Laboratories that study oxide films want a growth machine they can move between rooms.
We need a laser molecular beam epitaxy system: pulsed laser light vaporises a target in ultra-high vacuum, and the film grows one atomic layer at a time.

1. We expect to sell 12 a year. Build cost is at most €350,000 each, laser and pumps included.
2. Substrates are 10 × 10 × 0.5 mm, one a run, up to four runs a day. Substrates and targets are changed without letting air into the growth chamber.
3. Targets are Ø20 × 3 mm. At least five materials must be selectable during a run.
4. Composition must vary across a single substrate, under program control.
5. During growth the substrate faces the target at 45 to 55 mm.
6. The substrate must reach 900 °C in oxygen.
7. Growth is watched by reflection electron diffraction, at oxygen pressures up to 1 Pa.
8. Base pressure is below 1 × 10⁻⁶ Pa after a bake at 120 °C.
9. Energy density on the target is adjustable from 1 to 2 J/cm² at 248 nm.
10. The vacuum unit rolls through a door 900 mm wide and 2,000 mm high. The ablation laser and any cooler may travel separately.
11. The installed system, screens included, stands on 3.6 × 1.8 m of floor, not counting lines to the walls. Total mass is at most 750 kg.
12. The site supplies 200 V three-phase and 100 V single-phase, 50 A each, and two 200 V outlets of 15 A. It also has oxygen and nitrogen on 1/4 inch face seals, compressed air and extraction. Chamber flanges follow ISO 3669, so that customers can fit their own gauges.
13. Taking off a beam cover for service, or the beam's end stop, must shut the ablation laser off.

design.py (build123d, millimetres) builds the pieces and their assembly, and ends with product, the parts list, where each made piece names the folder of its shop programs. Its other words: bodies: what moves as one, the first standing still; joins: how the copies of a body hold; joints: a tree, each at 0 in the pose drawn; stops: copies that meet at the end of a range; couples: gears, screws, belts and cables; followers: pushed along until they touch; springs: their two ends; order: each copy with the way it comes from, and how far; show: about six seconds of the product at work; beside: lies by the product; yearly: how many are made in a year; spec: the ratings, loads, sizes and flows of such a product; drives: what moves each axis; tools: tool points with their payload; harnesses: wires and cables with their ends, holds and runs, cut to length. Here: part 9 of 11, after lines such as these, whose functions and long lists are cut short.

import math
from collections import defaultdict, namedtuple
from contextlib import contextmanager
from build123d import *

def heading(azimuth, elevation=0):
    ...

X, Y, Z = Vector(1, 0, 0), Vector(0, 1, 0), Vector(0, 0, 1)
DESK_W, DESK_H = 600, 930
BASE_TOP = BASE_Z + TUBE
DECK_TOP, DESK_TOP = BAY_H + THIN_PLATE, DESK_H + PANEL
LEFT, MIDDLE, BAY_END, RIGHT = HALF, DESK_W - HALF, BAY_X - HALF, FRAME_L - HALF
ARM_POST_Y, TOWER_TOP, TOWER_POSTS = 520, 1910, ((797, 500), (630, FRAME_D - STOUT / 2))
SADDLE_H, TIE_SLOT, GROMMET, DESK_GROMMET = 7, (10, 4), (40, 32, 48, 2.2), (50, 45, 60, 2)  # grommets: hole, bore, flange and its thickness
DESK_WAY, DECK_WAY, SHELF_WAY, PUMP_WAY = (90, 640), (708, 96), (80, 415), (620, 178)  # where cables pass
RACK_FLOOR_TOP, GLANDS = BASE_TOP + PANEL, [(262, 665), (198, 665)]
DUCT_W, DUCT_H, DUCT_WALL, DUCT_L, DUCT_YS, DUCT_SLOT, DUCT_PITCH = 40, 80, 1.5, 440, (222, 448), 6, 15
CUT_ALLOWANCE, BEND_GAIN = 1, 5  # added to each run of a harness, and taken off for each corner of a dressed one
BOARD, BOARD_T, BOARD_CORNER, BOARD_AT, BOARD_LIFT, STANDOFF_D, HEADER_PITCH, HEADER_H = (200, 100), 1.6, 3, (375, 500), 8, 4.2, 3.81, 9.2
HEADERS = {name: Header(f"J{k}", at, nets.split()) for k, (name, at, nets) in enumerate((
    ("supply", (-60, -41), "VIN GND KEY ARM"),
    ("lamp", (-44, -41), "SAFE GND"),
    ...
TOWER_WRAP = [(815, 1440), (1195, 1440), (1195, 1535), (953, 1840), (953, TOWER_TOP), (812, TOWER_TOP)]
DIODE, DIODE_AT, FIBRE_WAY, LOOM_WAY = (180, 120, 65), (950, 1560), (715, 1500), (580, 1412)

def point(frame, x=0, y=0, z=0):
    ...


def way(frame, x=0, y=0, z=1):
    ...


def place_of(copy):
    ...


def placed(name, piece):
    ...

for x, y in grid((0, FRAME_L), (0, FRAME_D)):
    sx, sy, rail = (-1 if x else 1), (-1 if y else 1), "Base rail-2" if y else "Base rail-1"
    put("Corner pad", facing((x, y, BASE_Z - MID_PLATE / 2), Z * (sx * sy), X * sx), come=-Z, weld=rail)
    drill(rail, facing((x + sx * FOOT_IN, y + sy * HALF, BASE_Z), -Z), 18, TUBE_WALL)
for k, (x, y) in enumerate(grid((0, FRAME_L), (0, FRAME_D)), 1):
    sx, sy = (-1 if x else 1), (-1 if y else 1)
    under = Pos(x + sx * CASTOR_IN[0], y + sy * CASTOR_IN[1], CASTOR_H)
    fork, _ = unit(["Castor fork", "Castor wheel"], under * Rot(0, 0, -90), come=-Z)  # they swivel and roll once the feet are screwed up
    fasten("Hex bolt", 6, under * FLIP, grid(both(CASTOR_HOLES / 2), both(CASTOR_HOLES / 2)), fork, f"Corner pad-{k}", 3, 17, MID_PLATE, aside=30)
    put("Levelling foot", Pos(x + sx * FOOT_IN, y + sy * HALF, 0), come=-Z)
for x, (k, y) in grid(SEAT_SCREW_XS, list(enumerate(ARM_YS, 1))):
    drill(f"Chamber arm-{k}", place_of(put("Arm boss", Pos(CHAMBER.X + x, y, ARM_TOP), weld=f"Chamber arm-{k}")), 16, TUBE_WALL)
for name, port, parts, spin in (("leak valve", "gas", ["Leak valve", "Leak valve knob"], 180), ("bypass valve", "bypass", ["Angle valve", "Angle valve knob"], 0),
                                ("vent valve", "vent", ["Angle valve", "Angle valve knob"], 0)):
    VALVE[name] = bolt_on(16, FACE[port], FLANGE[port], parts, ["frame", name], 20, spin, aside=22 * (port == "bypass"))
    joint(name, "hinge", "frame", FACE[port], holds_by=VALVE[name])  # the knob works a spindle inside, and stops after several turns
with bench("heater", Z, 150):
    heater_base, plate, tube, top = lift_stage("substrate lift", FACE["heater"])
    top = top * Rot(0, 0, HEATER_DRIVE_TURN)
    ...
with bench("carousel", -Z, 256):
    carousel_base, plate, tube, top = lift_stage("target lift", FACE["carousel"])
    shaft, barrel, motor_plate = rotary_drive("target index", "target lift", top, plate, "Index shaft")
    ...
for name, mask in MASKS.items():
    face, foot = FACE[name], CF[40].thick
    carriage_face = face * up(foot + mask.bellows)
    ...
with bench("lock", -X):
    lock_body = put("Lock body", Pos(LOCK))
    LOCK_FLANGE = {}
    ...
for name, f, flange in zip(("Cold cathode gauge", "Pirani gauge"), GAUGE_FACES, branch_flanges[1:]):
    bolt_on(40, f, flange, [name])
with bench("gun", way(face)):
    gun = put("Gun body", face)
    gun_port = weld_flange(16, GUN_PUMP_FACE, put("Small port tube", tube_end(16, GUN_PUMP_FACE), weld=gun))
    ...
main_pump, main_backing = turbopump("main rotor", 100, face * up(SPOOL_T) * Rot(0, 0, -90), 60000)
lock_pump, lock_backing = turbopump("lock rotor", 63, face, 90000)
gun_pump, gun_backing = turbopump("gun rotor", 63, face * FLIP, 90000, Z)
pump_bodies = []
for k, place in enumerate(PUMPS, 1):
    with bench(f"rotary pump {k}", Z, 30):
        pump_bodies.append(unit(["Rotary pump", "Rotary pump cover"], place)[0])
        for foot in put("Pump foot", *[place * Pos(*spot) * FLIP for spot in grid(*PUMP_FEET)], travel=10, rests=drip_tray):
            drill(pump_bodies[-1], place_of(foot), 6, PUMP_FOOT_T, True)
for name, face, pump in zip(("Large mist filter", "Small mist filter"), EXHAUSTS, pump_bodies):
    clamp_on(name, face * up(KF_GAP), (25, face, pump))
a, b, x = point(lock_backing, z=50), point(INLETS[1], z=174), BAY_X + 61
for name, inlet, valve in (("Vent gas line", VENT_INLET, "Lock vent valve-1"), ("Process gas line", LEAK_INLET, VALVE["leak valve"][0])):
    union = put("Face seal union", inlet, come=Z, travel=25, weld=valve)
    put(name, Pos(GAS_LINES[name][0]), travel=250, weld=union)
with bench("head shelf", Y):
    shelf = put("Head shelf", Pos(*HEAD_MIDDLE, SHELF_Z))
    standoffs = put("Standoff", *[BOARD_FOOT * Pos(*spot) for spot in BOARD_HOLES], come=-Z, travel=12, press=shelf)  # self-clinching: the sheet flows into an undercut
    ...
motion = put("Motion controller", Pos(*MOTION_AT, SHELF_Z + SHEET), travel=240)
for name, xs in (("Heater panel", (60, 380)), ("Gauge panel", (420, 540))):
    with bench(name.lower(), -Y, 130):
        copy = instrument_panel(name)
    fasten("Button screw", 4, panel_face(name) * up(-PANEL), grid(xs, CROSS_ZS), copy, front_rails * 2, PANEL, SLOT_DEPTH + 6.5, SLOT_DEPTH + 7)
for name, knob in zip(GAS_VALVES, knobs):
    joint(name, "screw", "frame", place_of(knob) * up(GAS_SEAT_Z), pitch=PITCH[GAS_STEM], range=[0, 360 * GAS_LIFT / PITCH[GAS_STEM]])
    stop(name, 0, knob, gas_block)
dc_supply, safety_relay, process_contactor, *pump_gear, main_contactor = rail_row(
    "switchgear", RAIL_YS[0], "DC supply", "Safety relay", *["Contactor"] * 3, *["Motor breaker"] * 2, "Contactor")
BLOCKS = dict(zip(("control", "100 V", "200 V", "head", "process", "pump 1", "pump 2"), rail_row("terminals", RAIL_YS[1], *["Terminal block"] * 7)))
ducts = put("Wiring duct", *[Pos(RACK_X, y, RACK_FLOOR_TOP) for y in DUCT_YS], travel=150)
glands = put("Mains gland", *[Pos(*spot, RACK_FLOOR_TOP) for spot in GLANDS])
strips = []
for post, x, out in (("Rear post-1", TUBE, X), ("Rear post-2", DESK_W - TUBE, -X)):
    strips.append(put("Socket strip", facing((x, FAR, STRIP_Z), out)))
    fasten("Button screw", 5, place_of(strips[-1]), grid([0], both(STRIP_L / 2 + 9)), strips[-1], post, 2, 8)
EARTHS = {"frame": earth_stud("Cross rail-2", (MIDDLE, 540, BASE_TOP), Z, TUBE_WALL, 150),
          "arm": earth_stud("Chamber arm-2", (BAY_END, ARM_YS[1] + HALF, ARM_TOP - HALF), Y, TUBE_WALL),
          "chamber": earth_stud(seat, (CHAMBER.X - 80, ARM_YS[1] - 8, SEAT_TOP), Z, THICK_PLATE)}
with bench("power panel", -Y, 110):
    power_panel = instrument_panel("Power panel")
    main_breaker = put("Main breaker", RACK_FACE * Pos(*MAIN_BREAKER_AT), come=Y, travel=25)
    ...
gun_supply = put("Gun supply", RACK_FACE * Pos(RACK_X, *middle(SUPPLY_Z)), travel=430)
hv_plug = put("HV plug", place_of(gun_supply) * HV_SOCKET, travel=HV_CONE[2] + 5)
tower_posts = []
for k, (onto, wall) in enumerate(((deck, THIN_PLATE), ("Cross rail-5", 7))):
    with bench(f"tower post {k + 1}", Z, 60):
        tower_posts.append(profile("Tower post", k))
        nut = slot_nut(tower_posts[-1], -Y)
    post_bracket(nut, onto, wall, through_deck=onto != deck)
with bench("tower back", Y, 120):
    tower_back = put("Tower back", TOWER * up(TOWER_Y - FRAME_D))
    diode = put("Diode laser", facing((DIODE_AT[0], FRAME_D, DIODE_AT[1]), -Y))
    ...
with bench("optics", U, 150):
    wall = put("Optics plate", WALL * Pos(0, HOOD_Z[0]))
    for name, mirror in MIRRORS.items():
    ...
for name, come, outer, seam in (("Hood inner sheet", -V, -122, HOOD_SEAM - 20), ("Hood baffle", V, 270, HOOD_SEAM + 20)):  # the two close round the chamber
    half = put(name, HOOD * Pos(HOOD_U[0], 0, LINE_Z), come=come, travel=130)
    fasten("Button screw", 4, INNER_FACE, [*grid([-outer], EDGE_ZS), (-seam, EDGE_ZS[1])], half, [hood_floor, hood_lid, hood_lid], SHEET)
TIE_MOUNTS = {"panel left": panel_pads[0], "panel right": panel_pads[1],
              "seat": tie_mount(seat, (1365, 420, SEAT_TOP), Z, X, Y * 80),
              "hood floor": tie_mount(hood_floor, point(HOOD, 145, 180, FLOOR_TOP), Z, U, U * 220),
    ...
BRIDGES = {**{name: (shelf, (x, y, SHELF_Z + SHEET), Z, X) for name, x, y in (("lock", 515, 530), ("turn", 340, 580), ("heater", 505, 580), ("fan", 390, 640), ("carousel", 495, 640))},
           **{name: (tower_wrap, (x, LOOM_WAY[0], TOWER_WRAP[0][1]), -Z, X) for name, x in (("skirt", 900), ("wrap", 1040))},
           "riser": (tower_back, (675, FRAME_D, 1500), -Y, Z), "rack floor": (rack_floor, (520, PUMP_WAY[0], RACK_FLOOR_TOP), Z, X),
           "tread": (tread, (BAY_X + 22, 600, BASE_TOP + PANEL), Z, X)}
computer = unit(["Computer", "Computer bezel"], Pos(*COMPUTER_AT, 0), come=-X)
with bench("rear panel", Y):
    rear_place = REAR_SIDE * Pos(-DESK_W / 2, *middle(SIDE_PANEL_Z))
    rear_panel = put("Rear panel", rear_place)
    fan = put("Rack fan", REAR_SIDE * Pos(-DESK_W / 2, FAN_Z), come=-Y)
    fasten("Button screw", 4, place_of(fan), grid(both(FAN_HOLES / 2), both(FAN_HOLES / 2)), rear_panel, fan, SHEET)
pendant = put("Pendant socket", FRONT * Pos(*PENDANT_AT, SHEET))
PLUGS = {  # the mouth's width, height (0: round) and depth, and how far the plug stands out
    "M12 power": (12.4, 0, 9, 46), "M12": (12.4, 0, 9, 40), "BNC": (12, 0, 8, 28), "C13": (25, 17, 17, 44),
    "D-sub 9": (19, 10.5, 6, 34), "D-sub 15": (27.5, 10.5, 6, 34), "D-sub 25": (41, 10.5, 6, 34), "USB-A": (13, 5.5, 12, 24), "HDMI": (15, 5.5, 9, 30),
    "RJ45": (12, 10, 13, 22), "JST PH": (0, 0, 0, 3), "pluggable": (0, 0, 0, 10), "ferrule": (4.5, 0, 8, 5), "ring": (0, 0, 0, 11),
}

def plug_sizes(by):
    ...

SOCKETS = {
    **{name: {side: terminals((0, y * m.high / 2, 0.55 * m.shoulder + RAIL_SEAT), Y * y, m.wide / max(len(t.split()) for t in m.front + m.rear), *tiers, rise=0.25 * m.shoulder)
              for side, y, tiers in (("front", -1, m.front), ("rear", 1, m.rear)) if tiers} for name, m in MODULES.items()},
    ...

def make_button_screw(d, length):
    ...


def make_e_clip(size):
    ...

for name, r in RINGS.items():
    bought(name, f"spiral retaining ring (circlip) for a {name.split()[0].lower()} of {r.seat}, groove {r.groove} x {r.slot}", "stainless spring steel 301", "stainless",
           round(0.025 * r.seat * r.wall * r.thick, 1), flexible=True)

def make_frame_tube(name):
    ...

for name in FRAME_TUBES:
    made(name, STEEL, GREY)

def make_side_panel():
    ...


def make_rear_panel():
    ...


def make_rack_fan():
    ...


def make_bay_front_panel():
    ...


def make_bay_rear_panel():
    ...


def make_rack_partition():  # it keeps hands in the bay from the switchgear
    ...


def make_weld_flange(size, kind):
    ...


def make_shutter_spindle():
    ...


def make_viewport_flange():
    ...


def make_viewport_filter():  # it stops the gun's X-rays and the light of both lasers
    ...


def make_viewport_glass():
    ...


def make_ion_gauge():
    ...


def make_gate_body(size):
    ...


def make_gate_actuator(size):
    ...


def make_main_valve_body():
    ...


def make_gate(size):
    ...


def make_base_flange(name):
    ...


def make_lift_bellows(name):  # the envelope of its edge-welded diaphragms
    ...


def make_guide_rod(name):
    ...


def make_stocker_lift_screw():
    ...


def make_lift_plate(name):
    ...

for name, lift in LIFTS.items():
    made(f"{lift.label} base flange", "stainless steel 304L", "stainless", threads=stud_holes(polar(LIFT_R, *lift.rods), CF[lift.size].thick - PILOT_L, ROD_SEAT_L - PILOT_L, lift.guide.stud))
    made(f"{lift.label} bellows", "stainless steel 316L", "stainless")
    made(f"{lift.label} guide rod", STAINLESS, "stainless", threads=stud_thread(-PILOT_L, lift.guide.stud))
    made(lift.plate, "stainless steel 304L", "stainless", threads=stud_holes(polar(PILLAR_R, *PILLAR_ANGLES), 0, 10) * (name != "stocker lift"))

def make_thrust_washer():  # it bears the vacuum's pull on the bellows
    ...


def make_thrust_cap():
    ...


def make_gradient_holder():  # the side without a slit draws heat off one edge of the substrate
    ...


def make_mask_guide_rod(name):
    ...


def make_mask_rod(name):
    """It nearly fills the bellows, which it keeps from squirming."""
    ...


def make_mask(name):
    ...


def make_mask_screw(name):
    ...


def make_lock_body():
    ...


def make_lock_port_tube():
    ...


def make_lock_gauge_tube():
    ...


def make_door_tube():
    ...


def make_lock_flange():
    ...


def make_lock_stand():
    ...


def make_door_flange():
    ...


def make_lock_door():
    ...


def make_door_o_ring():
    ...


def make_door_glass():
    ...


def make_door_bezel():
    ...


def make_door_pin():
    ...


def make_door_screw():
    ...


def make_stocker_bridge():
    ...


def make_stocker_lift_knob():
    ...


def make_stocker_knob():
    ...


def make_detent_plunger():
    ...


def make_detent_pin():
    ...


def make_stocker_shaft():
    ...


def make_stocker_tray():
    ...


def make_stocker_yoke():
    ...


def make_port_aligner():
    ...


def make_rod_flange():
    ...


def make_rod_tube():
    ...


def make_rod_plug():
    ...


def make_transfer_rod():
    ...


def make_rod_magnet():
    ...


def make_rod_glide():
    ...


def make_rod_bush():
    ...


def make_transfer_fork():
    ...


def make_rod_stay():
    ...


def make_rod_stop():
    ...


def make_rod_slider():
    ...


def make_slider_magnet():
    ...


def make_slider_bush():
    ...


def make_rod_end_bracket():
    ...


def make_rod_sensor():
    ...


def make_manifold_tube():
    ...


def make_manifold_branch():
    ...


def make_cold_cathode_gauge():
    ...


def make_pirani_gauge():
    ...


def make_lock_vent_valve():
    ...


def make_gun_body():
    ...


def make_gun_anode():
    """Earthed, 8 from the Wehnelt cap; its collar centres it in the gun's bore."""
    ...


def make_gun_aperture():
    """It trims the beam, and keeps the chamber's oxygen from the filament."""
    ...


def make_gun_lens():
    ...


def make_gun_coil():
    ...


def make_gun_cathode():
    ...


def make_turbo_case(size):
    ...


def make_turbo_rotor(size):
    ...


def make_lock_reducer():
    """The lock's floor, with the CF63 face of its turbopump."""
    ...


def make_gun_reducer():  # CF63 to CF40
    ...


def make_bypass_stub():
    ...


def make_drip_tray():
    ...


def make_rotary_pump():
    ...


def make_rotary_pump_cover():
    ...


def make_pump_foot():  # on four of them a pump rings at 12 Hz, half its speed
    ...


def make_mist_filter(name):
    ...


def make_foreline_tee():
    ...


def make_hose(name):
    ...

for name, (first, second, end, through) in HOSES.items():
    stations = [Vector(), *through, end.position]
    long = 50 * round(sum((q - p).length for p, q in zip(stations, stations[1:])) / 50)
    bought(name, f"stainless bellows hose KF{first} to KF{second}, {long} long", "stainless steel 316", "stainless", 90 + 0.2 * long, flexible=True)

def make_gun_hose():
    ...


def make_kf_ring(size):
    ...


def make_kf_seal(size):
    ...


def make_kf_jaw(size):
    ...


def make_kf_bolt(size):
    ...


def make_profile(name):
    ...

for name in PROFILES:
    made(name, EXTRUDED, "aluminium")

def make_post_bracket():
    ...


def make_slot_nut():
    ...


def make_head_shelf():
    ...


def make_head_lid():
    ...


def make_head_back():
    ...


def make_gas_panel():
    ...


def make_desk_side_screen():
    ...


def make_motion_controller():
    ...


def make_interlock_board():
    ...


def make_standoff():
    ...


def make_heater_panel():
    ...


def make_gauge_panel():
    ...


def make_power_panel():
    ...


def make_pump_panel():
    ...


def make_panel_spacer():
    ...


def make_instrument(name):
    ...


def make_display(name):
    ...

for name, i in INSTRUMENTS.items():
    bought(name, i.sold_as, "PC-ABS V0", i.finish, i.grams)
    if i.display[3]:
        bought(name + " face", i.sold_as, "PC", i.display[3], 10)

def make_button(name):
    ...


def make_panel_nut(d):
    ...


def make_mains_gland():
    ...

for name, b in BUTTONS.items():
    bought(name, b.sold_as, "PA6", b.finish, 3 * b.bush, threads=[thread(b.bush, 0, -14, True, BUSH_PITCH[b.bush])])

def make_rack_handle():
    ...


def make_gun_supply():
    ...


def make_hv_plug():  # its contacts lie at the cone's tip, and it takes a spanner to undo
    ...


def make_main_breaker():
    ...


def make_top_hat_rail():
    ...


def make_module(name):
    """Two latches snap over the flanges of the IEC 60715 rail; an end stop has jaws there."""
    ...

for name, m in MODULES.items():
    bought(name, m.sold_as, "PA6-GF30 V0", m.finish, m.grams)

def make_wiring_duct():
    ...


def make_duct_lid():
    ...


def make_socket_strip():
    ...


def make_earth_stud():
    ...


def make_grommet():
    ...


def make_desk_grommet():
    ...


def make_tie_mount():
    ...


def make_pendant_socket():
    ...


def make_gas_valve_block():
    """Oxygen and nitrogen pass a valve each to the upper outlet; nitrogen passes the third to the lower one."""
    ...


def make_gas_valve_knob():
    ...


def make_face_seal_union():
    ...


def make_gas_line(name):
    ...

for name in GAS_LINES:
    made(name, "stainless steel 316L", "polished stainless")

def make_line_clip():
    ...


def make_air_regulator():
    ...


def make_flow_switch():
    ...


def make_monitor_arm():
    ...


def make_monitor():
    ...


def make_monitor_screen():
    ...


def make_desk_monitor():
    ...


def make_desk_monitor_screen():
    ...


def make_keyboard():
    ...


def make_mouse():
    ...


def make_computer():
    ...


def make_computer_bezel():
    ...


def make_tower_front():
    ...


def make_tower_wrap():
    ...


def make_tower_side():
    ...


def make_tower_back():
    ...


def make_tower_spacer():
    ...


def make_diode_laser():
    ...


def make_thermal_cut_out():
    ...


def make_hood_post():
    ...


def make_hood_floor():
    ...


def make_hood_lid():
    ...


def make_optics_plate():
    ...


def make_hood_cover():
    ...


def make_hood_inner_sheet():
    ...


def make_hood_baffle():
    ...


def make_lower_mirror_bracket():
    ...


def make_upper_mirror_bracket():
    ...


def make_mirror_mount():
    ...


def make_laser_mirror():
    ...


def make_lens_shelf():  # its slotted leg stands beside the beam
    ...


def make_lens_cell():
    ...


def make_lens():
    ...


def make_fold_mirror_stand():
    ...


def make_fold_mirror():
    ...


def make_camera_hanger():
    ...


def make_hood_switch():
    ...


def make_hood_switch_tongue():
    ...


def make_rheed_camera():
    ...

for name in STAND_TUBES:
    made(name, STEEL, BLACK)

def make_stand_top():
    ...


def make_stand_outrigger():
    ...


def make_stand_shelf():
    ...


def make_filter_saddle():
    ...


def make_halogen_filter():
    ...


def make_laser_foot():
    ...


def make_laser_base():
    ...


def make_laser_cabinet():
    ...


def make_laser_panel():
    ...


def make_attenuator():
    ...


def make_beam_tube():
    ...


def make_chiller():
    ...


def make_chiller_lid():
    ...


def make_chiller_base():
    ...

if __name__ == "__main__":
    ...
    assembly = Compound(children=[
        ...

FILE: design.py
        *placed("Short mask guide rod", make_mask_guide_rod("short mask")),  # Short mask guide rod
        *placed("Short mask rod", make_mask_rod("short mask")),  # Short mask rod
        *placed("Short mask screw", make_mask_screw("short mask")),  # Short mask screw
        *placed("Short mask", make_mask("short mask")),  # Short mask
        *placed("Lock valve body", make_gate_body(63)),  # Lock valve body
        *placed("Lock valve actuator", make_gate_actuator(63)),  # Lock valve actuator
        *placed("Lock valve gate", make_gate(63)),  # Lock valve gate
        *placed("Lock stand", make_lock_stand()),  # Lock stand
        *placed("Lock body", make_lock_body()),  # Lock body
        *placed("Lock port tube", make_lock_port_tube()),  # Lock port tube
        *placed("Lock gauge tube", make_lock_gauge_tube()),  # Lock gauge tube
        *placed("CF40 through flange", make_weld_flange(40, "through")),  # CF40 through flange
        *placed("Door tube", make_door_tube()),  # Door tube
        *placed("Door flange", make_door_flange()),  # Door flange
        *placed("Lock flange", make_lock_flange()),  # Lock flange
        *placed("Lock reducer", make_lock_reducer()),  # Lock reducer
        *placed("Door O-ring", make_door_o_ring()),  # Door O-ring
        *placed("Lock door", make_lock_door()),  # Lock door
        *placed("Door glass", make_door_glass()),  # Door glass
        *placed("Door bezel", make_door_bezel()),  # Door bezel
        *placed("Door pin", make_door_pin()),  # Door pin
        *placed("Door screw", make_door_screw()),  # Door screw
        *placed("Stocker base flange", make_base_flange("stocker lift")),  # Stocker base flange
        *placed("Stocker bellows", make_lift_bellows("stocker lift")),  # Stocker bellows
        *placed("Stocker guide rod", make_guide_rod("stocker lift")),  # Stocker guide rod
        *placed("Thrust washer", make_thrust_washer()),  # Thrust washer
        *placed("Stocker lift screw", make_stocker_lift_screw()),  # Stocker lift screw
        *placed("Thrust cap", make_thrust_cap()),  # Thrust cap
        *placed("Stocker lift plate", make_lift_plate("stocker lift")),  # Stocker lift plate
        *placed("Stocker bridge", make_stocker_bridge()),  # Stocker bridge
        *placed("Stocker lift knob", make_stocker_lift_knob()),  # Stocker lift knob
        *placed("Detent plunger", make_detent_plunger()),  # Detent plunger
        *placed("Detent pin", make_detent_pin()),  # Detent pin
        *placed("Stocker shaft", make_stocker_shaft()),  # Stocker shaft
        *placed("Stocker knob", make_stocker_knob()),  # Stocker knob
        *placed("Stocker tray", make_stocker_tray()),  # Stocker tray
        *placed("Stocker yoke", make_stocker_yoke()),  # Stocker yoke
        *placed("Gradient holder", make_gradient_holder()),  # Gradient holder
        *placed("Rod flange", make_rod_flange()),  # Rod flange
        *placed("Rod tube", make_rod_tube()),  # Rod tube
        *placed("Rod plug", make_rod_plug()),  # Rod plug
        *placed("Transfer rod", make_transfer_rod()),  # Transfer rod
        *placed("Rod magnet", make_rod_magnet()),  # Rod magnet
        *placed("Rod glide", make_rod_glide()),  # Rod glide
        *placed("E-clip 7", make_e_clip(7)),  # E-clip 7
        *placed("Rod bush", make_rod_bush()),  # Rod bush
        *placed("Port aligner", make_port_aligner()),  # Port aligner
        *placed("Transfer fork", make_transfer_fork()),  # Transfer fork
        *placed("Rod stay", make_rod_stay()),  # Rod stay
        *placed("Rod stop", make_rod_stop()),  # Rod stop
        *placed("Rod slider", make_rod_slider()),  # Rod slider
        *placed("Slider magnet", make_slider_magnet()),  # Slider magnet
        *placed("Slider bush", make_slider_bush()),  # Slider bush
        *placed("Rod end bracket", make_rod_end_bracket()),  # Rod end bracket
        *placed("Rod sensor", make_rod_sensor()),  # Rod sensor
        *placed("Manifold tube", make_manifold_tube()),  # Manifold tube
        *placed("Manifold branch", make_manifold_branch()),  # Manifold branch
        *placed("Cold cathode gauge", make_cold_cathode_gauge()),  # Cold cathode gauge
        *placed("Pirani gauge", make_pirani_gauge()),  # Pirani gauge
        *placed("Lock vent valve", make_lock_vent_valve()),  # Lock vent valve
        *placed("Gun body", make_gun_body()),  # Gun body
        *placed("Gun lens", make_gun_lens()),  # Gun lens
        *placed("Gun coil", make_gun_coil()),  # Gun coil
        *placed("Gun anode", make_gun_anode()),  # Gun anode
        *placed("Gun aperture", make_gun_aperture()),  # Gun aperture
        *placed("Gun cathode", make_gun_cathode()),  # Gun cathode
        *placed("Main valve body", make_main_valve_body()),  # Main valve body
        *placed("Main valve gate", make_gate(100)),  # Main valve gate
        *placed("Bypass stub", make_bypass_stub()),  # Bypass stub
        *placed("Main turbopump case", make_turbo_case(100)),  # Main turbopump case
        *placed("Main turbopump rotor", make_turbo_rotor(100)),  # Main turbopump rotor
        *placed("Small turbopump case", make_turbo_case(63)),  # Small turbopump case
        *placed("Small turbopump rotor", make_turbo_rotor(63)),  # Small turbopump rotor
        *placed("Gun reducer", make_gun_reducer()),  # Gun reducer
        *placed("Drip tray", make_drip_tray()),  # Drip tray
        *placed("Rotary pump", make_rotary_pump()),  # Rotary pump
        *placed("Rotary pump cover", make_rotary_pump_cover()),  # Rotary pump cover
        *placed("Pump foot", make_pump_foot()),  # Pump foot
        *placed("KF25 ring", make_kf_ring(25)),  # KF25 ring
        *placed("KF25 seal", make_kf_seal(25)),  # KF25 seal
        *placed("Large mist filter", make_mist_filter("Large mist filter")),  # Large mist filter
        *placed("KF25 jaw", make_kf_jaw(25)),  # KF25 jaw
        *placed("KF25 bolt", make_kf_bolt(25)),  # KF25 bolt
        *placed("Small mist filter", make_mist_filter("Small mist filter")),  # Small mist filter
        *placed("KF16 ring", make_kf_ring(16)),  # KF16 ring
        *placed("KF16 seal", make_kf_seal(16)),  # KF16 seal
        *placed("Foreline tee", make_foreline_tee()),  # Foreline tee
        *placed("KF16 jaw", make_kf_jaw(16)),  # KF16 jaw
        *placed("KF16 bolt", make_kf_bolt(16)),  # KF16 bolt
        *placed("Main foreline", make_hose("Main foreline")),  # Main foreline
        *placed("Lock foreline", make_hose("Lock foreline")),  # Lock foreline
        *placed("Gun foreline", make_hose("Gun foreline")),  # Gun foreline
        *placed("Bypass hose", make_hose("Bypass hose")),  # Bypass hose
        *placed("Gun hose", make_gun_hose()),  # Gun hose
        *placed("Desk monitor", make_desk_monitor()),  # Desk monitor
        *placed("Desk monitor screen", make_desk_monitor_screen()),  # Desk monitor screen
        *placed("Face seal union", make_face_seal_union()),  # Face seal union
        *placed("Vent gas line", make_gas_line("Vent gas line")),  # Vent gas line
        *placed("Process gas line", make_gas_line("Process gas line")),  # Process gas line
        *placed("Ion gauge", make_ion_gauge()),  # Ion gauge
        *placed("Head post", make_profile("Head post")),  # Head post
        *placed("Head rail", make_profile("Head rail")),  # Head rail
        *placed("Head side rail", make_profile("Head side rail")),  # Head side rail
        *placed("Head upright", make_profile("Head upright")),  # Head upright
        *placed("Arm post", make_profile("Arm post")),  # Arm post
        *placed("Button screw M8x45", make_button_screw(8, 45)),  # Button screw M8x45
        *placed("Slot nut", make_slot_nut()),  # Slot nut
        *placed("Post bracket", make_post_bracket()),  # Post bracket
        *placed("Head shelf", make_head_shelf()),  # Head shelf
        *placed("Standoff", make_standoff()),  # Standoff
        *placed("Interlock board", make_interlock_board()),  # Interlock board
        *placed("Grommet", make_grommet()),  # Grommet
        *placed("Motion controller", make_motion_controller()),  # Motion controller
        *placed("Heater panel", make_heater_panel()),  # Heater panel
        *placed("Laser lamp", make_instrument("Laser lamp")),  # Laser lamp
        *placed("Laser lamp face", make_display("Laser lamp")),  # Laser lamp face
        *placed("Temperature controller", make_instrument("Temperature controller")),  # Temperature controller
        *placed("Temperature controller face", make_display("Temperature controller")),  # Temperature controller face
        *placed("Panel meter", make_instrument("Panel meter")),  # Panel meter
        *placed("Panel meter face", make_display("Panel meter")),  # Panel meter face
        *placed("Gauge panel", make_gauge_panel()),  # Gauge panel
        *placed("Gauge display", make_instrument("Gauge display")),  # Gauge display
        *placed("Gauge display face", make_display("Gauge display")),  # Gauge display face
        *placed("Gas panel", make_gas_panel()),  # Gas panel
        *placed("Gas valve block", make_gas_valve_block()),  # Gas valve block
        *placed("Gas valve knob", make_gas_valve_knob()),  # Gas valve knob
        *placed("Panel nut M16", make_panel_nut(16)),  # Panel nut M16
        *placed("Desk side screen", make_desk_side_screen()),  # Desk side screen
        *placed("Top-hat rail", make_top_hat_rail()),  # Top-hat rail
        *placed("End stop", make_module("End stop")),  # End stop
        *placed("DC supply", make_module("DC supply")),  # DC supply
        *placed("Safety relay", make_module("Safety relay")),  # Safety relay
        *placed("Contactor", make_module("Contactor")),  # Contactor
        *placed("Motor breaker", make_module("Motor breaker")),  # Motor breaker
        *placed("Terminal block", make_module("Terminal block")),  # Terminal block
        *placed("Wiring duct", make_wiring_duct()),  # Wiring duct
        *placed("Mains gland", make_mains_gland()),  # Mains gland
        *placed("Panel nut M32", make_panel_nut(32)),  # Panel nut M32
        *placed("Socket strip", make_socket_strip()),  # Socket strip
        *placed("Rack partition", make_rack_partition()),  # Rack partition
        *placed("Desk grommet", make_desk_grommet()),  # Desk grommet
        *placed("Earth stud", make_earth_stud()),  # Earth stud
        *placed("Power panel", make_power_panel()),  # Power panel
        *placed("Branch breaker", make_instrument("Branch breaker")),  # Branch breaker
        *placed("Power lamp", make_button("Power lamp")),  # Power lamp
        *placed("Start button", make_button("Start button")),  # Start button
        *placed("Key switch", make_button("Key switch")),  # Key switch
        *placed("Emergency stop", make_button("Emergency stop")),  # Emergency stop
        *placed("Main breaker", make_main_breaker()),  # Main breaker
        *placed("Rack handle", make_rack_handle()),  # Rack handle
        *placed("Tie mount", make_tie_mount()),  # Tie mount
        *placed("Duct lid", make_duct_lid()),  # Duct lid
        *placed("Gun supply", make_gun_supply()),  # Gun supply
        *placed("HV plug", make_hv_plug()),  # HV plug
        *placed("Panel spacer", make_panel_spacer()),  # Panel spacer
        *placed("Pump panel", make_pump_panel()),  # Pump panel
        *placed("Gun console", make_instrument("Gun console")),  # Gun console
        *placed("Turbo controller", make_instrument("Turbo controller")),  # Turbo controller
        *placed("Turbo controller face", make_display("Turbo controller")),  # Turbo controller face
        *placed("Button screw M4x25", make_button_screw(4, 25)),  # Button screw M4x25
        *placed("Monitor arm", make_monitor_arm()),  # Monitor arm
        *placed("Monitor", make_monitor()),  # Monitor
        *placed("Monitor screen", make_monitor_screen()),  # Monitor screen
        *placed("Keyboard", make_keyboard()),  # Keyboard
        *placed("Mouse", make_mouse()),  # Mouse
        *placed("Tower post", make_profile("Tower post")),  # Tower post
        *placed("Line clip", make_line_clip()),  # Line clip
        *placed("Tower front", make_tower_front()),  # Tower front
        *placed("Tower wrap", make_tower_wrap()),  # Tower wrap
        *placed("Tower side", make_tower_side()),  # Tower side
        *placed("Tower spacer", make_tower_spacer()),  # Tower spacer
        *placed("Tower back", make_tower_back()),  # Tower back
        *placed("Diode laser", make_diode_laser()),  # Diode laser
        *placed("Thermal cut-out", make_thermal_cut_out()),  # Thermal cut-out
        *placed("Flow switch", make_flow_switch()),  # Flow switch
        *placed("Hood post", make_hood_post()),  # Hood post
        *placed("Hood floor", make_hood_floor()),  # Hood floor
        *placed("Fold mirror stand", make_fold_mirror_stand()),  # Fold mirror stand
        *placed("Fold mirror", make_fold_mirror()),  # Fold mirror
        *placed("Optics plate", make_optics_plate()),  # Optics plate
        *placed("Lower mirror bracket", make_lower_mirror_bracket()),  # Lower mirror bracket
        *placed("Mirror mount", make_mirror_mount()),  # Mirror mount
        *placed("Laser mirror", make_laser_mirror()),  # Laser mirror
        *placed("Upper mirror bracket", make_upper_mirror_bracket()),  # Upper mirror bracket
        *placed("Lens shelf", make_lens_shelf()),  # Lens shelf
        *placed("Lens cell", make_lens_cell()),  # Lens cell
        *placed("Lens", make_lens()),  # Lens
        *placed("Hood switch", make_hood_switch()),  # Hood switch
        *placed("Hood lid", make_hood_lid()),  # Hood lid
        *placed("Camera hanger", make_camera_hanger()),  # Camera hanger
        *placed("RHEED camera", make_rheed_camera()),  # RHEED camera
        *placed("Hood inner sheet", make_hood_inner_sheet()),  # Hood inner sheet
        *placed("Hood baffle", make_hood_baffle()),  # Hood baffle
        *placed("Shutter spindle", make_shutter_spindle()),  # Shutter spindle
        *placed("Viewport flange", make_viewport_flange()),  # Viewport flange
        *placed("Viewport glass", make_viewport_glass()),  # Viewport glass
        *placed("Viewport filter", make_viewport_filter()),  # Viewport filter
        *placed("Stand leg", make_frame_tube("Stand leg")),  # Stand leg
        *placed("Stand cross rail", make_frame_tube("Stand cross rail")),  # Stand cross rail
        *placed("Stand side rail", make_frame_tube("Stand side rail")),  # Stand side rail
        *placed("Stand outrigger", make_stand_outrigger()),  # Stand outrigger
        *placed("Stand shelf", make_stand_shelf()),  # Stand shelf
        *placed("Stand top", make_stand_top()),  # Stand top
        *placed("Halogen filter", make_halogen_filter()),  # Halogen filter
        *placed("Filter saddle", make_filter_saddle()),  # Filter saddle
        *placed("Laser base", make_laser_base()),  # Laser base
        *placed("Laser cabinet", make_laser_cabinet()),  # Laser cabinet
        *placed("Laser panel", make_laser_panel()),  # Laser panel
        *placed("Laser foot", make_laser_foot()),  # Laser foot
        *placed("Attenuator", make_attenuator()),  # Attenuator
        *placed("Beam tube", make_beam_tube()),  # Beam tube
        *placed("Chiller", make_chiller()),  # Chiller
        *placed("Chiller lid", make_chiller_lid()),  # Chiller lid
        *placed("Chiller base", make_chiller_base()),  # Chiller base
        *placed("Air regulator", make_air_regulator()),  # Air regulator
        *placed("Side panel", make_side_panel()),  # Side panel
        *placed("Computer", make_computer()),  # Computer
        *placed("Computer bezel", make_computer_bezel()),  # Computer bezel
        *placed("Head lid", make_head_lid()),  # Head lid
        *placed("Head back", make_head_back()),  # Head back
        *placed("Hood cover", make_hood_cover()),  # Hood cover
        *placed("Hood switch tongue", make_hood_switch_tongue()),  # Hood switch tongue
        *placed("Rear panel", make_rear_panel()),  # Rear panel
        *placed("Rack fan", make_rack_fan()),  # Rack fan
        *placed("Bay front panel", make_bay_front_panel()),  # Bay front panel
        *placed("Bay rear panel", make_bay_rear_panel()),  # Bay rear panel
        *placed("Pendant socket", make_pendant_socket()),  # Pendant socket
    ])

# ======== Wiring
# Supplies
#   200 V three-phase 50 A   Mains cord > main breaker 40 A, poles 1 to 3 > main contactor > a motor breaker and a contactor for each rotary pump
#   100 V 50 A               Control mains cord > main breaker, poles 4 and 5 > branch breaker 1 (15 A) > DC supply and left strip; branch breaker 2 (15 A) > process contactor > right strip
#   24 V 5 A                 DC supply > safety relay, contactor coils, lamps; Riser loom > interlock board, fused at 2 A
#   200 V 15 A, twice        the wall cords of the ablation laser and the chiller; during a bake the heating tapes take the laser's outlet
# Loads and inputs, what drives or reads them, and their harness
#   emergency stop           both channels of the safety relay: it drops both contactors and the laser key's 24 V    Cabinet loom
#   start buttons, keys      safety reset and laser reset; laser key and the two pumps' contactors                   Cabinet loom
#   rotary pumps 400 W       their contactors                                                                        Pump loom
#   turbopumps               their controllers, which with the gun supply are on the right strip                     three turbo cords, Rack loom
#   fan, computer, screens   left strip                                                                              Fan cord, Desk loom
#   steppers, spin motor     motion controller (right strip), which reads the home and end sensors                   Heater loom, Carousel loom
#   heating laser            gun supply, set by the temperature controller from the pyrometer, let on by K3          Diode loom, Riser loom, Fibre
#   cut-out, flow switch     in series with the coil of K3                                                           Heater loom
#   RHEED gun 30 kV, coils   gun supply, set from the console, let on by K4; camera: motion controller               Gun loom, Console cord, Carousel loom
#   ablation laser           triggered by the motion controller; hood and dump switches > K1, K2 > its interlock loop  Carousel loom
#   energy meter             motion controller                                                                       Carousel loom
#   gate pilots, vent valve  K5 to K9, on the gates' end switches, the rod sensor and the gauges' set points         Heater, Carousel, Lock and Desk looms
#   lock turbopump's speed   its controller's venting contact > K9                                                   Riser loom
#   four gauges              gauge display                                                                           Heater loom, Lock loom
HARNESSES = []
CORE_COLOURS = "brown blue black white grey pink violet orange red green".split()
NET_COLOURS = {"PE": "green-yellow", "N": "blue", **dict.fromkeys(("L", "L1", "U"), "brown"), **dict.fromkeys(("L2", "V"), "black"), **dict.fromkeys(("L3", "W"), "grey")}
MOTOR_CABLE, SENSOR_CABLE, MAINS_FLEX, PAIR = "grey 4x0.34 screened cable", "black 3x0.14 cable", "black 3x1.0 cable", "grey 2x0.25 cable"
SIGNAL_CABLE, GATE_CABLE, SINGLE_PHASE, WIRED_RACK = "grey 4x0.25 screened cable", "grey 5x0.25 cable", "L N PE", "@power panel"
GAUGE_NETS, STEPPER_NETS, SENSOR_NETS, REMOTE_NETS = "24V 0V SIGNAL COMMON", "A1 A2 B1 B2", "24V 0V OUT", "24V 0V A B"
PINOUTS = {("JST PH 6", STEPPER_NETS): "1436",  # NEMA 17 socket: the windings lie on 1 and 4, and on 3 and 6
           ("M12 4", SENSOR_NETS): "134", ("M12 4", GAUGE_NETS): "1342",  # IEC 60947-5-2: 1 plus, 3 minus, 4 output
           ("M12 power", SINGLE_PHASE): ("1", "3", "PE")}  # IEC 61076-2-111, S-coded


def end(copy, name=None, **more):
    """A cable's end on a socket of a bought unit; the first one, unless it is named."""
    its = SOCKETS[copy.rpartition("-")[0]]
    socket = its[name or next(iter(its))]
    mouth = place_of(copy) * socket.mouth
    pins = {"pins": {pin: point(mouth, *spot) for pin, spot in socket.pins.items()}} if socket.pins else {}
    return {"on": copy, "by": socket.by, "at": mouth.position, "out": way(mouth), "row": way(mouth, 1, 0, 0), "keyed": "printed sleeve", **pins, **more}


def header(name):
    return {"board": board, "ref": HEADERS[name].ref, "out": Z, "keyed": "coding pin"}


def outside(at, out):
    return {"by": "open", "at": at, "out": out}


def tie(copy, at, along):
    return {"tie": copy, "at": at, "along": along}


def saddle(name, bundle):
    mount = place_of(TIE_MOUNTS[name])
    return tie(TIE_MOUNTS[name], point(mount, z=SADDLE_H + bundle / 2), way(mount, 1, 0, 0))


def bridge(name, bundle):
    copy, at, out, along = BRIDGES[name]
    return tie(copy, Vector(at) + out * (bundle / 2), along)


def breakout(at, along):
    return {"at": at, "along": along}


def leaving(place, toward):
    """Where a run's free length starts at an end or a hold, and its way there."""
    if "board" in place:
        spot = next(h.at for h in HEADERS.values() if h.ref == place["ref"])
        return point(place_of(board), *spot, BOARD_T + HEADER_H + PLUGS["pluggable"][3]), Z
    if "out" in place:
        return Vector(place["at"]) + place["out"] * plug_sizes(place["by"])[3], place["out"]
    at, along = Vector(place["at"]), Vector(place["along"]).normalized()
    return at, along * math.copysign(1, along.dot(Vector(toward) - at))


def cut_length(first, points, second, dressed):
    """Along a smooth curve through the points, or along straights with a hand bend at each."""
    a, out = leaving(first, points[0] if points else leaving(second, Z)[0])
    b, back = leaving(second, points[-1] if points else a)
    through = [a, *map(Vector, points), b]
    if dressed:
        return round(Wire.make_polygon(through, close=False).length - BEND_GAIN * len(points))
    return math.ceil(Edge.make_spline(through, [out, -back], scale=False).length + CUT_ALLOWANCE)


def loom(name, ends, holds, runs, cables=(), wires=(), after=computer[0]):
    """A harness; its runs get their cut lengths."""
    places, measured = {**ends, **holds}, []
    for run in runs:
        run = run if isinstance(run, dict) else {"via": run}
        stations = [k for k, step in enumerate(run["via"]) if isinstance(step, str)]
        via = run["via"][:1]
        for i, k in zip(stations, stations[1:]):
            first, *points, second = run["via"][i:k + 1]
            via += [cut_length(places[first], points, places[second], run.get("dressed")), *points, second]
        measured.append({**run, "via": via})
    HARNESSES.append({"name": name, "after": after, "ends": ends, "holds": holds, "runs": measured, "cables": list(cables), "wires": list(wires)})


def cable(kind, first, second, nets, amps=0.1, circuit="", start=1, pins=None):
    """A cable whose cores take the pins in turn, at its first end from start on."""
    nets = nets.split() if isinstance(nets, str) else nets
    cores = [[net if net == "PE" or not circuit else f"{circuit}_{net}".upper().replace(" ", "_"), *[pins[k] if pins else str(k + n) for n in (start, 1)],
              NET_COLOURS.get(net, CORE_COLOURS[k]), amps * (net != "PE")] for k, net in enumerate(nets)]
    return {"kind": kind, "from": first, "to": second, "cores": cores}


def ready_made(kind, d, first="a", second="b", amps=0):
    return {"kind": kind, "d": d, "from": first, "to": second, "amps": amps}


def cord(name, line, first, second, *via, after=computer[0], **holds):
    loom(name, {"a": first, "b": second}, holds, [["a", *via, "b"]], [line], after=after)


# ---- Cabinet: single wires with ferrules, in the two ducts and tied to the back of the power panel
GEAR = {"G1": dc_supply, "KS": safety_relay, "KP": process_contactor, "KM": main_contactor, **dict(zip(("KA", "KB", "QA", "QB"), pump_gear))}
DUCT_Z, DUCT_FORKS, CROSS_X = RACK_FLOOR_TOP + DUCT_H / 2, (128, 240, 330, 420), 565
DUCT_ENDS = [{f"{tag} front": end(copy, "front") for tag, copy in GEAR.items()},
             {**{f"{tag} rear": end(copy, "rear") for tag, copy in GEAR.items()}, **{name: end(copy, "front") for name, copy in BLOCKS.items()}}]
PANEL_ENDS = {"controls": {"stop": end("Emergency stop-1"), "H1": end("Power lamp-1"), "H2": end("Power lamp-2"), "start": end("Start button-1"), "key": end("Key switch-1")},
              "keys": {"SA": end("Key switch-2"), "SB": end("Key switch-3"), "arm": end("Start button-2")},
              "breakers": {"Q0 line": end("Main breaker-1", "line"), "Q0 load": end("Main breaker-1", "load"), "Q1": end("Branch breaker-1"), "Q2": end("Branch breaker-2")}}
PANEL_FORKS = {"controls": breakout((205, 80, 280), Z), "keys": breakout((300, 80, 265), X), "breakers": breakout((370, 125, 350), Z)}
cabinet_holds = {"left": saddle("panel left", 12), "right": saddle("panel right", 22), **PANEL_FORKS,
                 "corner": breakout((CROSS_X, DUCT_YS[0] + 45, DUCT_Z), Y), "earth": breakout((CROSS_X, DUCT_YS[1] - 45, DUCT_Z), Y)}
cabinet_runs = []

for side, duct, y, ends in zip("FR", ducts, DUCT_YS, DUCT_ENDS):
    cabinet_holds |= {f"{side}{x}": breakout((x, y, DUCT_Z), X) for x in DUCT_FORKS}
    cabinet_runs.append({"via": [*[f"{side}{x}" for x in DUCT_FORKS], (CROSS_X, y, DUCT_Z), "corner" if side == "F" else "earth"], "in": duct})
    for name, (x, _, z) in ((name, terminal["at"]) for name, terminal in ends.items()):
        cabinet_runs.append({"via": [name, (x, y, DUCT_Z), f"{side}{min(DUCT_FORKS, key=lambda fork: abs(fork - x))}"]})
for fork, ends in PANEL_ENDS.items():
    x, y, z = PANEL_FORKS[fork]["at"]
    cabinet_runs += [{"via": [name, (e["at"].X, y, e["at"].Z), (e["at"].X, y, z) if fork == "keys" else (x, y, e["at"].Z), fork]} for name, e in ends.items()]
cabinet_runs += [{"via": ["earth", "corner", (CROSS_X, 100, DUCT_Z), (400, 100, DUCT_Z), (400, 31, DUCT_Z), "right", (400, 31, 275), (370, 125, 300), "breakers"], "cover": "ties"},
                 {"via": [f"F{DUCT_FORKS[0]}", (62, DUCT_YS[0], DUCT_Z), (62, 130, DUCT_Z), (205, 26, DUCT_Z), "left", (205, 26, 255), (205, 80, 255), "controls"], "cover": "ties"},
                 {"via": ["left", (205, 26, 262), (250, 80, 265), "keys"]},
                 {"via": ["frame PE", (MIDDLE, 500, BASE_TOP + 8), (CROSS_X, 470, DUCT_Z), "earth"]},
                 {"via": ["panel PE", (518, 20, 285), (400, 31, 285), "right"]}]


def wires(size, amps, *lines):
    """Each line is a net, and the terminals that it runs through."""
    made_up = []
    for net, *stops in (line.split(", ") for line in lines):
        colour = NET_COLOURS.get(net.rpartition("_")[2], "dark blue")
        made_up += [[net, a, b, f"{size} mm2 {colour} flex", amps * (net != "PE")] for a, b in zip(stops, stops[1:])]
    return made_up


PHASES = [(k, phase, 2 * k - 1, 2 * k) for k, phase in enumerate("UVW", 1)]  # and their line and load terminals
loom("Cabinet loom",
     {**DUCT_ENDS[0], **DUCT_ENDS[1], **{name: e for ends in PANEL_ENDS.values() for name, e in ends.items()}, "frame PE": end(EARTHS["frame"]), "panel PE": end(EARTHS["panel"], out=Z)},
     cabinet_holds, [{**run, "dressed": True} for run in cabinet_runs], after=WIRED_RACK, wires=[
         *wires(10, 5, "PE, 200 V.PE, frame PE.1", *[line for k, _, a, b in PHASES for line in (
             f"MAINS_L{k}, 200 V.{k}, Q0 line.{a}", f"Q0_L{k}, Q0 load.{b}, KM front.{a}", f"KM_L{k}, KM rear.{b}, QB rear.{a}, QA rear.{a}")]),
         *wires(1.5, 2.2, *[line for k, phase, a, b in PHASES for n, p in enumerate("AB", 1) for line in (
             f"Q{p}_L{k}, Q{p} front.{b}, K{p} front.{a}", f"PUMP_{n}_{phase}, K{p} rear.{b}, pump {n}.{k}")]),
         *wires(10, 19, "100_V_L, 100 V.1, Q0 line.7", "100_V_N, 100 V.2, Q0 line.9", "Q0_L, Q0 load.8, Q2.1, Q1.1", "Q0_N, Q0 load.10, Q2.3, Q1.3"),
         *wires(6, 0, "PE, 100 V.PE, panel PE.1"),
         *wires(2.5, 7, "CONTROL_L, Q1.2, control.1, G1 front.L", "CONTROL_N, Q1.4, control.2, G1 front.N", "PE, control.PE, G1 front.PE"),
         *wires(2.5, 12, "Q2_L, Q2.2, KP front.1", "Q2_N, Q2.4, KP front.3", "PROCESS_L, KP rear.2, process.1", "PROCESS_N, KP rear.4, process.2"),
         *wires(0.75, 2, "VIN, KS rear.13, G1 rear.P1, head.1, H1.1", "VIN, KS rear.A1, G1 rear.P2, KS rear.23",
                "GND, G1 rear.M1, head.2, H1.2, H2.2", "GND, G1 rear.M2, KS rear.A2, KP rear.A2, KA rear.A2, KB rear.A2, KM rear.A2"),
         *wires(0.75, 0.5, *[f"S{n}, KS front.S{n}, stop.{n}" for n in (11, 12, 21, 22)],
                "S33, KS front.S33, start.1", "RESET, start.2, KM front.21", "KM_OFF, KM rear.22, KP rear.22", "S34, KP front.21, KS front.S34",
                "RUN_A, KS front.14, KM front.A1, H2.1, key.1", "RUN_B, KS front.24, KP front.A1, SA.1, SB.1", "KA_ON, SA.2, KA front.A1", "KB_ON, SB.2, KB front.A1",
                "KEY, head.3, key.2, arm.1", "ARM, arm.2, head.4")])


def mains_cord(name, kind, block, gland, nets, circuit, amps, wall, *floor):
    """Its jacket ends in the gland, and its cores go on to the terminals; the earth core is the longest, and lets go last."""
    x, y, z = place_of(gland).position
    pins = [*map(str, range(1, len(nets.split()))), "PE"]
    line = {**cable(kind, "wall", "strip", nets, amps, circuit, pins=pins), "d": 20}
    terminal = end(BLOCKS[block], "rear")
    earth = terminal["pins"].pop("PE")
    loom(name, {"wall": outside(wall, -Y), "strip": {"by": "strip", "at": (x, y, z + 38), "along": Z}, "block": terminal, "earth": {**terminal, "at": earth, "pins": {"PE": earth}}},
         {"gland": {"by": gland, "at": (x, y, z + 19), "along": Z}},
         [["wall", *floor, "gland", "strip"], {"via": ["strip", (x, y - 27, z + 68), (terminal["at"].X, y - 68, z + 42), "block"], "cover": "sleeve"},
          ["strip", (x - 10, y - 28, z + 92), (earth.X, y - 62, z + 52), "earth"]], [line],
         [[net, f"strip.{pin}", "earth.PE" if pin == "PE" else f"block.{pin}", f"10 mm2 {colour} flex", load] for net, pin, _, colour, load in line["cores"]], WIRED_RACK)


mains_cord("Mains cord", "black 4x10 cable", "200 V", glands[0], "L1 L2 L3 PE", "mains", 5, (560, 900, 10.5),
           (565, 500, 11), (563, 200, 11), (542, 68, 11), (441, 19, 10), (340, 101, 11), (305, 302, 10), (277, 470, 11), (266, 570, 21), (260, 646, 74))
mains_cord("Control mains cord", "black 3x10 cable", "100 V", glands[1], SINGLE_PHASE, "100 V", 19, (198, 900, 10.5), (198, 790, 13), (198, 690, 65))
for side, strip, amps, via in (("control", strips[0], 6, ((145, 610, 195), (125, 660, 290), (117, 700, 440))), ("process", strips[1], 12, ((355, 610, 195), (450, 660, 300), (483, 700, 440)))):
    cord(f"{side.title()} strip lead", cable("black 3x2.5 cable", "a", "b", SINGLE_PHASE, amps, side, pins=("1", "2", "PE")), end(BLOCKS[side], "rear"), end(strip), *via, after=WIRED_RACK)
loom("Pump loom", {**{f"feed {n}": end(BLOCKS[f"pump {n}"], "rear") for n in (1, 2)}, **{f"pump {n}": end(body) for n, body in enumerate(pump_bodies, 1)}},
     {"rack": bridge("rack floor", 16), "tread": bridge("tread", 16)},
     [["feed 1", (420, 610, 175), "rack"], ["feed 2", (455, 602, 172), "rack"], {"via": ["rack", (DESK_W, *PUMP_WAY), (760, 608, 168), "tread"], "cover": "ties"},
      ["tread", (1040, 598, 200), (1105, 545, 300), "pump 1"], ["tread", (1096, 605, 172), (1246, 598, 281), "pump 2"]],
     [cable("black 4x1.5 cable", f"feed {n}", f"pump {n}", "U V W PE", 2.2, f"pump {n}", pins=("1", "2", "3", "PE")) for n in (1, 2)], after=WIRED_RACK)
loom("Chamber earth", {"arm": end(EARTHS["arm"], out=X), "seat": end(EARTHS["chamber"], out=-X)}, {}, [["arm", (950, 474, 830), (985, 450, 862), "seat"]], wires=wires(6, 0, "PE, arm.1, seat.1"))

# ---- Rack
loom("Rack loom", {name: e for n in (1, 2, 3) for name, e in ((f"outlet {n}", end(strips[1], n + 3)), (f"turbo {n}", end(f"Turbo controller-{n}", "mains")))}, {"rail": saddle("desk", 13)},
     [["outlet 1", (405, 690, 730), (500, 600, 840), "rail"], ["outlet 2", (415, 685, 768), (510, 595, 850), "rail"], ["outlet 3", (419, 687, 806), (518, 593, 859), "rail"],
      ["rail", (510, 350, 860), (290, 290, 835), "turbo 1"], ["rail", (530, 350, 860), (400, 285, 835), "turbo 2"], ["rail", "turbo 3"]],
     [cable(MAINS_FLEX, f"outlet {n}", f"turbo {n}", SINGLE_PHASE, 1.5, "process") for n in (1, 2, 3)])
cord("Gun supply cord", cable(MAINS_FLEX, "a", "b", SINGLE_PHASE, 5, "process"), end(strips[1], 1), end(gun_supply, "mains"), (400, 680, 540), (290, 560, 480))
cord("Fan cord", cable(MAINS_FLEX, "a", "b", SINGLE_PHASE, 0.2, "control"), end(strips[0], 1), end(fan), (189, 679, 587), (149, 618, 546), (126, 679, 512))
SPARE_COIL, SPARE_COIL_R = (700, 38), 68
spare_turns = [Vector(*SPARE_COIL, DECK_TOP + 40 - k * 1.3) + heading(20 + 45 * k) * SPARE_COIL_R for k in range(17)]
loom("Console cord", {"console": end("Gun console-1"), "socket": end(pendant, "rear"), "console feed": end(gun_supply, "console"), "socket feed": end(gun_supply, "pendant")},
     {"rail": saddle("console", 11)},
     [["console", (108, -42, 670), (150, -50, 580), (234, -50, 497), (378, -50, 385), (480, -50, 345), (594, -50, 338), (679, -50, 401), (738, -48, 493), (765, -45, 600),
       (768, -25, 680), *spare_turns, (712, 98, 652), (690, 170, 570), (690, 420, 575), "rail", (520, 520, 562), "console feed"],
      ["socket", (838, 110, 480), (780, 290, 450), (715, 450, 545), "rail", (510, 510, 530), "socket feed"]],
     [{**cable("white 4x0.25 screened cable", "console feed", "console", REMOTE_NETS, 0.2, "console"), "d": 6}, cable(SIGNAL_CABLE, "socket feed", "socket", REMOTE_NETS, 0.2, "pendant")])
cord("Remote cord", cable("grey 3x0.14 screened cable", "a", "b", "TX RX 0V", 0.01, "serial", pins="235"), end(gun_supply, "remote"), end(computer[0], "serial"),
     (422, -67, 457), (463, -40, 394), (484, -28, 315), (481, -26, 150), (470, 10, 35), (380, 200, 24), (230, 400, 13), (60, 560, 4), (-29, 667, 30), (-94, 673, 107))
cord("Pendant cord", cable("black 4x0.25 screened cable", "a", "b", REMOTE_NETS, 0.2, "pendant"), end(pendant, "front"), outside((600, -45, 3), heading(20)),
     (835, -22, 440), (795, -25, 284), (746, -25, 116), (700, -15, 25))


def turbo_cord(name, foot, controller, *via, **holds):
    line = cable("light grey 4x0.5 cable", "a", "b", REMOTE_NETS, 4, name)
    cord(f"{name} turbo cord", line, end(foot), end(f"Turbo controller-{controller}", "pump"), *via, **holds)


turbo_cord("Main", main_pump, 1, (1323, 729, 1000), (1290, 680, 800), (1150, 660, 620), "outer", "inner", (500, 620, 700), (260, 400, 740), outer=saddle("outer", 6), inner=saddle("inner", 6))
turbo_cord("Gun", gun_pump, 2, (722, 792, 698), (680, 742, 701), (671, 631, 720), (560, 569, 750), (380, 400, 780))
turbo_cord("Lock", lock_pump, 3, (796, 468, 822), (851, 425, 778), (855, 200, 751), (860, 10, 705), (885, -21, 587), (890, -20, 378), (906, -25, 128), (870, -45, 26),
           (780, -60, 5), (690, -40, 30), (630, -20, 130), (628, -16, 300), (640, -16, 500), (622, -16, 650), (620, 40, 720), (612, 201, 730), (540, 290, 779))

# ---- From the rack to the head, the gun and the heating laser
POST_X, POST_Y = TOWER_POSTS[0]
HEATER_SIGNALS = {"set point": end("Temperature controller-1", "output"), "amps": end("Panel meter-1"), "volts": end("Panel meter-2")}
loom("Riser loom",
     {"block": end(BLOCKS["head"], "rear"), "interlock": end(gun_supply, "interlock"), "heater": end(gun_supply, "heater"), "outlet": end(strips[1], 2),
      "speed": end("Turbo controller-3", "remote"), **{name: header(name) for name in ("supply", "gun", "turbo")}, "motion": end(motion, "mains"), **HEATER_SIGNALS},
     {"rack": saddle("riser", 15), **{name: tie(tower_posts[1], (659, 730, z), Z) for name, z in (("low", 920), ("middle", 1160))}, "high": bridge("riser", 15),
      "head": saddle("head", 15), "lid": breakout((370, 590, 1630), -Y)},
     [["block", (305, 600, 215), (440, 600, 400), (520, 660, 540), "rack"], ["interlock", (430, 540, 545), (540, 660, 590), "rack"], ["heater", (380, 550, 545), (535, 670, 590), "rack"],
      ["outlet", (419, 688, 612), (500, 646, 593), "rack"], ["speed", (500, 330, 735), (525, 500, 620), (545, 640, 590), "rack"],
      {"via": ["rack", (610, 685, 775), (660, 700, 840), "low", "middle", "high", (656, 702, 1590), (579, 701, 1624), "head", (410, 680, 1650), "lid"], "cover": "ties"},
      ["head", (410, 700, 1635), "motion"], ["lid", (340, 545, 1600), (316, 538, 1540), "gun"], ["lid", (345, 500, 1610), (318, 462, 1540), "supply"],
      ["lid", (335, 505, 1612), (300, 464, 1545), "turbo"],
      ["lid", (331, 529, 1625), (255, 497, 1589), "set point"], ["lid", (345, 470, 1610), "amps"], ["lid", (355, 480, 1590), (335, 425, 1525), "volts"]],
     [cable("grey 4x0.75 cable", "block", "supply", HEADERS["supply"].nets, 2), cable(SIGNAL_CABLE, "interlock", "gun", HEADERS["gun"].nets), cable(PAIR, "speed", "turbo", HEADERS["turbo"].nets),
      cable(MAINS_FLEX, "outlet", "motion", SINGLE_PHASE, 2.5, "process"),
      *[cable("grey 2x0.14 screened cable", "heater", name, "PLUS MINUS", 0.02, name, 2 * k + 1) for k, name in enumerate(HEATER_SIGNALS)]])
COILS = {f"coil {n}": end(f"Gun coil-{n}") for n in (1, 2)}
loom("Gun loom", {"high voltage": end(hv_plug), "coils": end(gun_supply, "coils"), "cathode": end("Gun cathode-1"), "lens": end(gun_lens), **COILS},
     {"rack": breakout((470, 590, 700), X), "post": tie(tower_posts[1], (TOWER_POSTS[1][0], 701, 940), Z), "gun": breakout((900, 670, 1040), X)},
     [["high voltage", (365, 560, 655), "rack"], ["coils", (320, 560, 665), "rack"], {"via": ["rack", (560, 610, 740), (620, 670, 850), "post"], "cover": "ties"},
      ["post", (665, 700, 1040), (750, 680, 1078), "cathode"], {"via": ["post", (690, 695, 1010), "gun"], "cover": "ties"},
      ["gun", (968, 632, 1068), "lens"], ["gun", (992, 620, 1085), (1003, 562, 1090), "coil 1"], ["gun", (1005, 620, 1102), (1025, 538, 1108), "coil 2"]],
     [ready_made("black screened three-core high-voltage cable 30 kV", 10, "high voltage", "cathode", 2.5),
      cable("grey 2x0.25 screened cable", "coils", "lens", "PLUS MINUS", 1, "lens"),
      *[cable("grey 4x0.14 screened cable", "coils", name, "X1 X2 Y1 Y2", 0.5, name, 4 * k + 3) for k, name in enumerate(COILS)]])
loom("Diode loom", {"diode": end(diode, "current"), "sensor": end(diode, "sensor"), "current": end(gun_supply, "diode"), "signal": end(gun_supply, "sensor")},
     {**{name: tie(tower_posts[0], (POST_X - 28, POST_Y + 2, z), Z) for name, z in (("middle", 1200), ("low", 820))}, "high": saddle("tower", 14), "fork": breakout((590, 520, 700), X)},
     [["diode", (885, 690, 1715), (855, 600, 1748), (800, 572, 1754), (762, 530, 1720), "high"],
      ["sensor", (916, 698, 1713), (864, 616, 1747), (801, 589, 1769), (739, 597, 1849), (733, 541, 1877), (752, 484, 1804), "high"],
      ["high", "middle", "low", (730, 510, 720), "fork"], ["fork", (450, 530, 650), "current"], ["fork", (495, 505, 650), "signal"]],
     [cable("black 4x2.5 cable", "current", "diode", "ANODE_1 ANODE_2 CATHODE_1 CATHODE_2", 6, "diode"),
      {**cable("white 4x0.25 screened cable", "signal", "sensor", "NTC_A NTC_B MONITOR_A MONITOR_K", 0.01, "diode"), "d": 6}])
cord("Fibre", ready_made("black armoured fibre", 4), end(diode, "fibre"), end(focus_head),
     (TOWER_WRAP[1][0], *FIBRE_WAY), (1285, 630, 1510), (1228, 515, 1540), (1095, 450, 1560), (1051, 384, 1560))

# ---- Head
cord("Lamp lead", cable(PAIR, "a", "b", HEADERS["lamp"].nets), header("lamp"), end("Laser lamp-1"), (315, 440, 1505), (270, 425, 1478), (170, 425, 1475), (110, 435, 1525))
cord("Controller lead", cable(PAIR, "a", "b", HEADERS["heater"].nets, 0.4), header("heater"), end("Temperature controller-1", "supply"), (325, 485, 1525), (265, 500, 1550))
cord("Motion lead", cable("grey 10x0.14 cable", "a", "b", HEADERS["motion"].nets), header("motion"), end(motion, "board"), (380, 490, 1560))
cord("Gauge lead", cable(GATE_CABLE, "a", "b", HEADERS["gauges"].nets, 0.8), header("gauges"), end("Gauge display-1", "board"), (428, 494, 1559), (451, 510, 1597))
